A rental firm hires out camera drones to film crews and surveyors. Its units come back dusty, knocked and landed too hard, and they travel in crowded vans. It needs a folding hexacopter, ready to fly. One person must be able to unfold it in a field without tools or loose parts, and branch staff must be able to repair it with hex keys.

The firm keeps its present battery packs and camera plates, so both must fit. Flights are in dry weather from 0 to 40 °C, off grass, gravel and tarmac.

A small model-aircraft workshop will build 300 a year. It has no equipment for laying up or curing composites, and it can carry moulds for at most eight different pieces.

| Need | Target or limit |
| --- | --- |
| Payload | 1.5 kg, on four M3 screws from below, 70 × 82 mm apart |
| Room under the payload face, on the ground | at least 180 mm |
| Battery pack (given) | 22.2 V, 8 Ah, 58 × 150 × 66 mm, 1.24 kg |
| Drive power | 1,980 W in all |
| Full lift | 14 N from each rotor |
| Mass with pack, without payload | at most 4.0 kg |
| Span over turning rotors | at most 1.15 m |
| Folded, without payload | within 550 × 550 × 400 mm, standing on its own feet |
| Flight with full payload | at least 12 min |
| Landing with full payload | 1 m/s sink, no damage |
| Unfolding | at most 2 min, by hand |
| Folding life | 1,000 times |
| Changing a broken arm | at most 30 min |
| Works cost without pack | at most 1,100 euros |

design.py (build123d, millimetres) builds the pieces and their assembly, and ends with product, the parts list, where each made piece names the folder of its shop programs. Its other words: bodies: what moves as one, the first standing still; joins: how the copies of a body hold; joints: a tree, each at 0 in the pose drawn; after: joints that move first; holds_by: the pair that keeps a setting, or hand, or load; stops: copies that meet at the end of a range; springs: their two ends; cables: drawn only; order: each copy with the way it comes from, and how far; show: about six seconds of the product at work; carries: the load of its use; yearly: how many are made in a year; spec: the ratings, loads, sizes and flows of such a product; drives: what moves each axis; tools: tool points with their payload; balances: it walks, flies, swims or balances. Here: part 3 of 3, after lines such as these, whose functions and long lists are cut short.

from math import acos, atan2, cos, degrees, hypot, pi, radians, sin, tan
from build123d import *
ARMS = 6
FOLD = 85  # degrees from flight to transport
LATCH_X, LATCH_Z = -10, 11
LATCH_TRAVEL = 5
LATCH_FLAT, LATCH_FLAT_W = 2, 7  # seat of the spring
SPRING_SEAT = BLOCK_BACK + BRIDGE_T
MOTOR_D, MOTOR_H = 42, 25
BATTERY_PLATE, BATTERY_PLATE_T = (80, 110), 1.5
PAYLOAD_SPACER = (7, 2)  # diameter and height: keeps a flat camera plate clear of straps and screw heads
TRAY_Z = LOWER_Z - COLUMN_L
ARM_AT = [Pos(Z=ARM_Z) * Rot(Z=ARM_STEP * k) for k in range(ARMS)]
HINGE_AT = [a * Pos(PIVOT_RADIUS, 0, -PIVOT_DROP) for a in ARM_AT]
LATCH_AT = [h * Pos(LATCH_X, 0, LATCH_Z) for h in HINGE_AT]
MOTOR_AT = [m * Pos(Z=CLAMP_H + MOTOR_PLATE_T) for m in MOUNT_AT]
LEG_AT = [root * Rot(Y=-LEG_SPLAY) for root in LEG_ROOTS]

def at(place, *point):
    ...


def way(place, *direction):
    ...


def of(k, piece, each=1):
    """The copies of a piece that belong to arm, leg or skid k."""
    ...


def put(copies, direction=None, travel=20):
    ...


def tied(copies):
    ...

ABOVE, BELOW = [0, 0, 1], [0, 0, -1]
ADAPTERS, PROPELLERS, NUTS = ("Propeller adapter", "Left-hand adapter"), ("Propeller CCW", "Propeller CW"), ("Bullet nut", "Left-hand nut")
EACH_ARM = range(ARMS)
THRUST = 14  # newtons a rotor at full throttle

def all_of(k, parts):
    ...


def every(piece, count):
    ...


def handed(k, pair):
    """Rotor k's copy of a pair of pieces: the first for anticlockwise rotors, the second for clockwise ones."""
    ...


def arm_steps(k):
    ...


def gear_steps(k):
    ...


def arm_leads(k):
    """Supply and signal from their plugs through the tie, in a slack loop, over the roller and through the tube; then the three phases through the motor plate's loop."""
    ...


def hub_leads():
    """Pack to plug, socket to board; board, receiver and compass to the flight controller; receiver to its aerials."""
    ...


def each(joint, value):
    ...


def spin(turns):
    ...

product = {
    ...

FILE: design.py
    "joins": [
        *[[copy, f"Arm tube-{k + 1}", "clamp"] for k in EACH_ARM for copy in of(k, "Arm socket") + of(k, "Tube clamp", 4)],
        *[[bush, f"Arm socket-{k + 1}", "press"] for k in EACH_ARM for bush in of(k, "Pivot bush", 2) + of(k, "Lead bush")],
        *[[f"Edge strip-{k + 1}", f"Arm tube-{k + 1}", "snap"] for k in EACH_ARM],
        *[[tie, held, "tie"] for k in EACH_ARM for tie in of(k, "Cable tie", 2) for held in of(k, "Controller sleeve") + of(k, "Mount plate")],
        *[[f"Skid tee-{k + 1}", tube, "clamp"] for k in range(4) for tube in (f"Leg tube-{k + 1}", f"Skid tube-{k // 2 + 1}")],
        *[[copy, f"Skid tube-{k + 1}", "press"] for k in range(2) for copy in all_of(k, (("Short sleeve", 1), ("Long sleeve", 2), ("Skid cap", 2)))],
        # The straps close by hook and loop
        *[[strap, held, "tie"] for strap in every("Battery strap", 2) for held in ("Battery-1", "Battery plate-1")],
        ["Battery pad-1", "Battery plate-1", "glue"],
        *[[spacer, "Battery plate-1", "glue"] for spacer in every("Payload spacer", 4)],
        *[[nut, "Battery plate-1", "press"] for nut in every("Payload nut", 4)],
        *[[socket, "Power board-1", "solder"] for socket in every("Branch socket", ARMS)],
        *[[tie, "Power board-1", "tie"] for tie in every("Lead tie", ARMS)],
        *[[tie, held, "tie"] for tie, held in (("Compass tie-1", "Compass-1"), ("Compass tie-1", "Leg tube-1"), ("Leg tie-1", "Leg tube-1"))],
        # Sprung contacts hold each plug, and a hand pulls it
        ["Battery plug-1", "Battery socket-1", "press"],
        *[[f"Branch plug-{k + 1}", f"Branch socket-{k + 1}", "press"] for k in EACH_ARM],
        *[[plug, "Flight controller-1", "press"] for plug in every("Signal plug", ARMS)],
        ["Grommet-1", "Lower plate-1", "snap"],
        ["Receiver-1", "Lower plate-1", "glue"], ["Compass-1", "Leg tube-1", "glue"],  # double-sided tape
    ],
    # The latch wedges an arm level against the cheeks' front faces. The pivot screw, turned in its held lock nut, draws the cheeks onto the bushes' flanges, and is set to 0.3 N m of drag.
    # Rotors 1, 3 and 5 turn anticlockwise from above, the others clockwise, as set in the controllers.
    "joints": [
        *[{"name": f"latch {k + 1}", "type": "slide", "on": "frame", "moves": f"latch {k + 1}", "at": at(LATCH_AT[k], 0, 0, 0), "axis": way(ARM_AT[k], -1, 0, 0),
           "range": [0, LATCH_TRAVEL]} for k in EACH_ARM],
        *[{"name": f"fold {k + 1}", "type": "hinge", "on": "frame", "moves": f"arm {k + 1}", "at": at(HINGE_AT[k], 0, 0, 0), "axis": way(ARM_AT[k], 0, 1, 0),
           "range": [0, FOLD], "after": {f"latch {k + 1}": LATCH_TRAVEL}, "holds_by": [f"Latch pin-{k + 1}", f"Arm socket-{k + 1}"]} for k in EACH_ARM],
        *[{"name": f"rotor {k + 1}", "type": "hinge", "on": f"arm {k + 1}", "moves": f"rotor {k + 1}", "at": at(MOTOR_AT[k], 0, 0, MOTOR_H / 2), "axis": ABOVE} for k in EACH_ARM],
    ],
    "stops": [
        *[{"joint": f"latch {k + 1}", "at": end, "between": [f"Latch pin-{k + 1}", f"{piece}-{k + 1}"]}
          for k in EACH_ARM for end, piece in ((0, "Arm socket"), (LATCH_TRAVEL, "Hinge block"))],
        *[{"joint": f"fold {k + 1}", "at": end, "between": [f"Arm socket-{k + 1}", f"Hinge block-{k + 1}"]} for k in EACH_ARM for end in (0, FOLD)],
    ],
    "springs": [{"copy": f"Latch spring-{k + 1}", "from": ["frame", at(HINGE_AT[k], SPRING_SEAT, 0, LATCH_Z)], "to": [f"latch {k + 1}", at(LATCH_AT[k], -LATCH_FLAT, 0, 0)]}
                for k in EACH_ARM],
    # Direct drive, 0.0245 N m/A: 15 A rated, and an estimated 18 A peak; 390 rpm/V at 22.2 V without load.
    "drives": [{"joint": f"rotor {k + 1}", "by": [f"Motor stator-{k + 1}", f"Motor bell-{k + 1}"], "rated": 0.36, "peak": 0.44, "speed": 8660 * 6, "brake": False} for k in EACH_ARM],
    "tools": [{"on": "Battery plate-1", "at": [0, 0, TRAY_Z - BATTERY_PLATE_T - PAYLOAD_SPACER[1]], "payload_kg": 1.5}],
    "balances": True,
    # Rail VBAT: protected 200 A pack, 22.2 V (25.2 V full), 110 A with all motors at their peak -> QS8 anti-spark plug and socket -> 8 AWG pair -> power board.
    # Motors 1 to 6, 15 A rated and 18 A peak each: 25 A fuses F11 to F16 -> XT30 sockets J11 to J16 -> 16 AWG pair through hinge and tube -> 30 A controller -> three 18 AWG phases.
    # Rail 5 V, 1 A: fused step-down converter on the power board -> J3 -> four-core lead (5 V, pack voltage, two grounds) -> flight controller.
    # Payload, 1 A of VBAT: fuse F2 -> J4; its signal comes from the flight controller's spare socket.
    # Throttle 1 to 6: flight controller socket -> servo plug -> three-core lead beside the supply pair -> controller. No encoders or brakes: the controllers read the back-EMF.
    # Gyroscopes and barometer sit on the flight controller. Compass: a four-core lead. Receiver: three cores (ground, 5 V, signal), and a coaxial lead to each aerial.
    # Pulling the pack's plug cuts all drives, and the disarm switch stops them. If the link is lost or the pack runs low, the flight controller levels the craft and lands it.
    "cables": [*[cable for k in EACH_ARM for cable in arm_leads(k)], *hub_leads()],
    # A controller's leads are drawn through tube and hinge with their plugs on. The 8 AWG pair is soldered to the board on the bench, and to its socket below the plate.
    "order": [
        put(["Lower plate-1"]), put(["Grommet-1"], ABOVE),
        put(every("Standoff", 4), ABOVE), put(of(0, "Stack screw", 4), BELOW),
        put(["Battery socket-1", "Aerial-1"], BELOW), put(every("Socket screw", 2) + every("Aerial screw", 2), ABOVE),
        put(every("Leg brace", 2), BELOW), put(every("Leg socket", 4), BELOW), put(every("Leg screw", 16), ABOVE),
        *[step for k in EACH_ARM for step in arm_steps(k)],
        put(every("Column", 4), BELOW), put(of(0, "Column screw", 4), ABOVE),
        {"group": "board", "steps": [put(["Power board-1"]), put(every("Branch socket", ARMS), ABOVE)]}, put(["@board"], ABOVE, 40),
        put(every("Damper", 4), ABOVE, 40), put(["Flight controller-1"], ABOVE, 30), put(of(1, "Stack screw", 4), ABOVE),
        *[put(of(k, "Branch plug") + of(k, "Signal plug"), way(ARM_AT[k], 1, 0, 0), 10) for k in EACH_ARM], tied(every("Lead tie", ARMS)),
        put(["Receiver-1"], ABOVE, 40), put(["Upper plate-1"], ABOVE), put(every("Upper screw", 4 * ARMS), ABOVE),
        *gear_steps(0), *gear_steps(1), put(["Compass-1"], way(LEG_AT[0], -1, 0, 0)), tied(["Compass tie-1", "Leg tie-1"]),
        {"group": "tray", "steps": [put(["Battery plate-1"]), put(every("Payload nut", 4), ABOVE), put(["Battery pad-1"], ABOVE), put(every("Payload spacer", 4), BELOW)]},
        put(["@tray"], BELOW), put(of(1, "Column screw", 4), BELOW),
        put([handed(k, ADAPTERS) for k in EACH_ARM], ABOVE), put(every("Adapter screw", 4 * ARMS), ABOVE), put([handed(k, PROPELLERS) for k in EACH_ARM], ABOVE, 30),
        put(every("Propeller washer", ARMS), ABOVE), put([handed(k, NUTS) for k in EACH_ARM], ABOVE),
        put(["Battery-1"], [0, -1, 0], 160), tied(every("Battery strap", 2)), put(["Battery plug-1"], [0, 1, 0], 40),
    ],
    "show": [
        {"move": spin(1), "seconds": 0.8}, {"move": spin(7), "seconds": 2.2, "steady": True},
        {"move": each("latch", LATCH_TRAVEL), "seconds": 0.4}, {"move": each("fold", FOLD), "seconds": 1.4},
        {"move": each("fold", 0), "seconds": 1.4}, {"move": each("latch", 0), "seconds": 0.3},
    ],
    "carries": [{"on": ["Battery plate-1"], "newtons": 15}],
    "spec": {"grams": 3200, "volts": 22.2, "watts": 1980, "loads": [{"on": f"Motor plate-{k + 1}", "newtons": THRUST, "way": ABOVE} for k in EACH_ARM]},
}
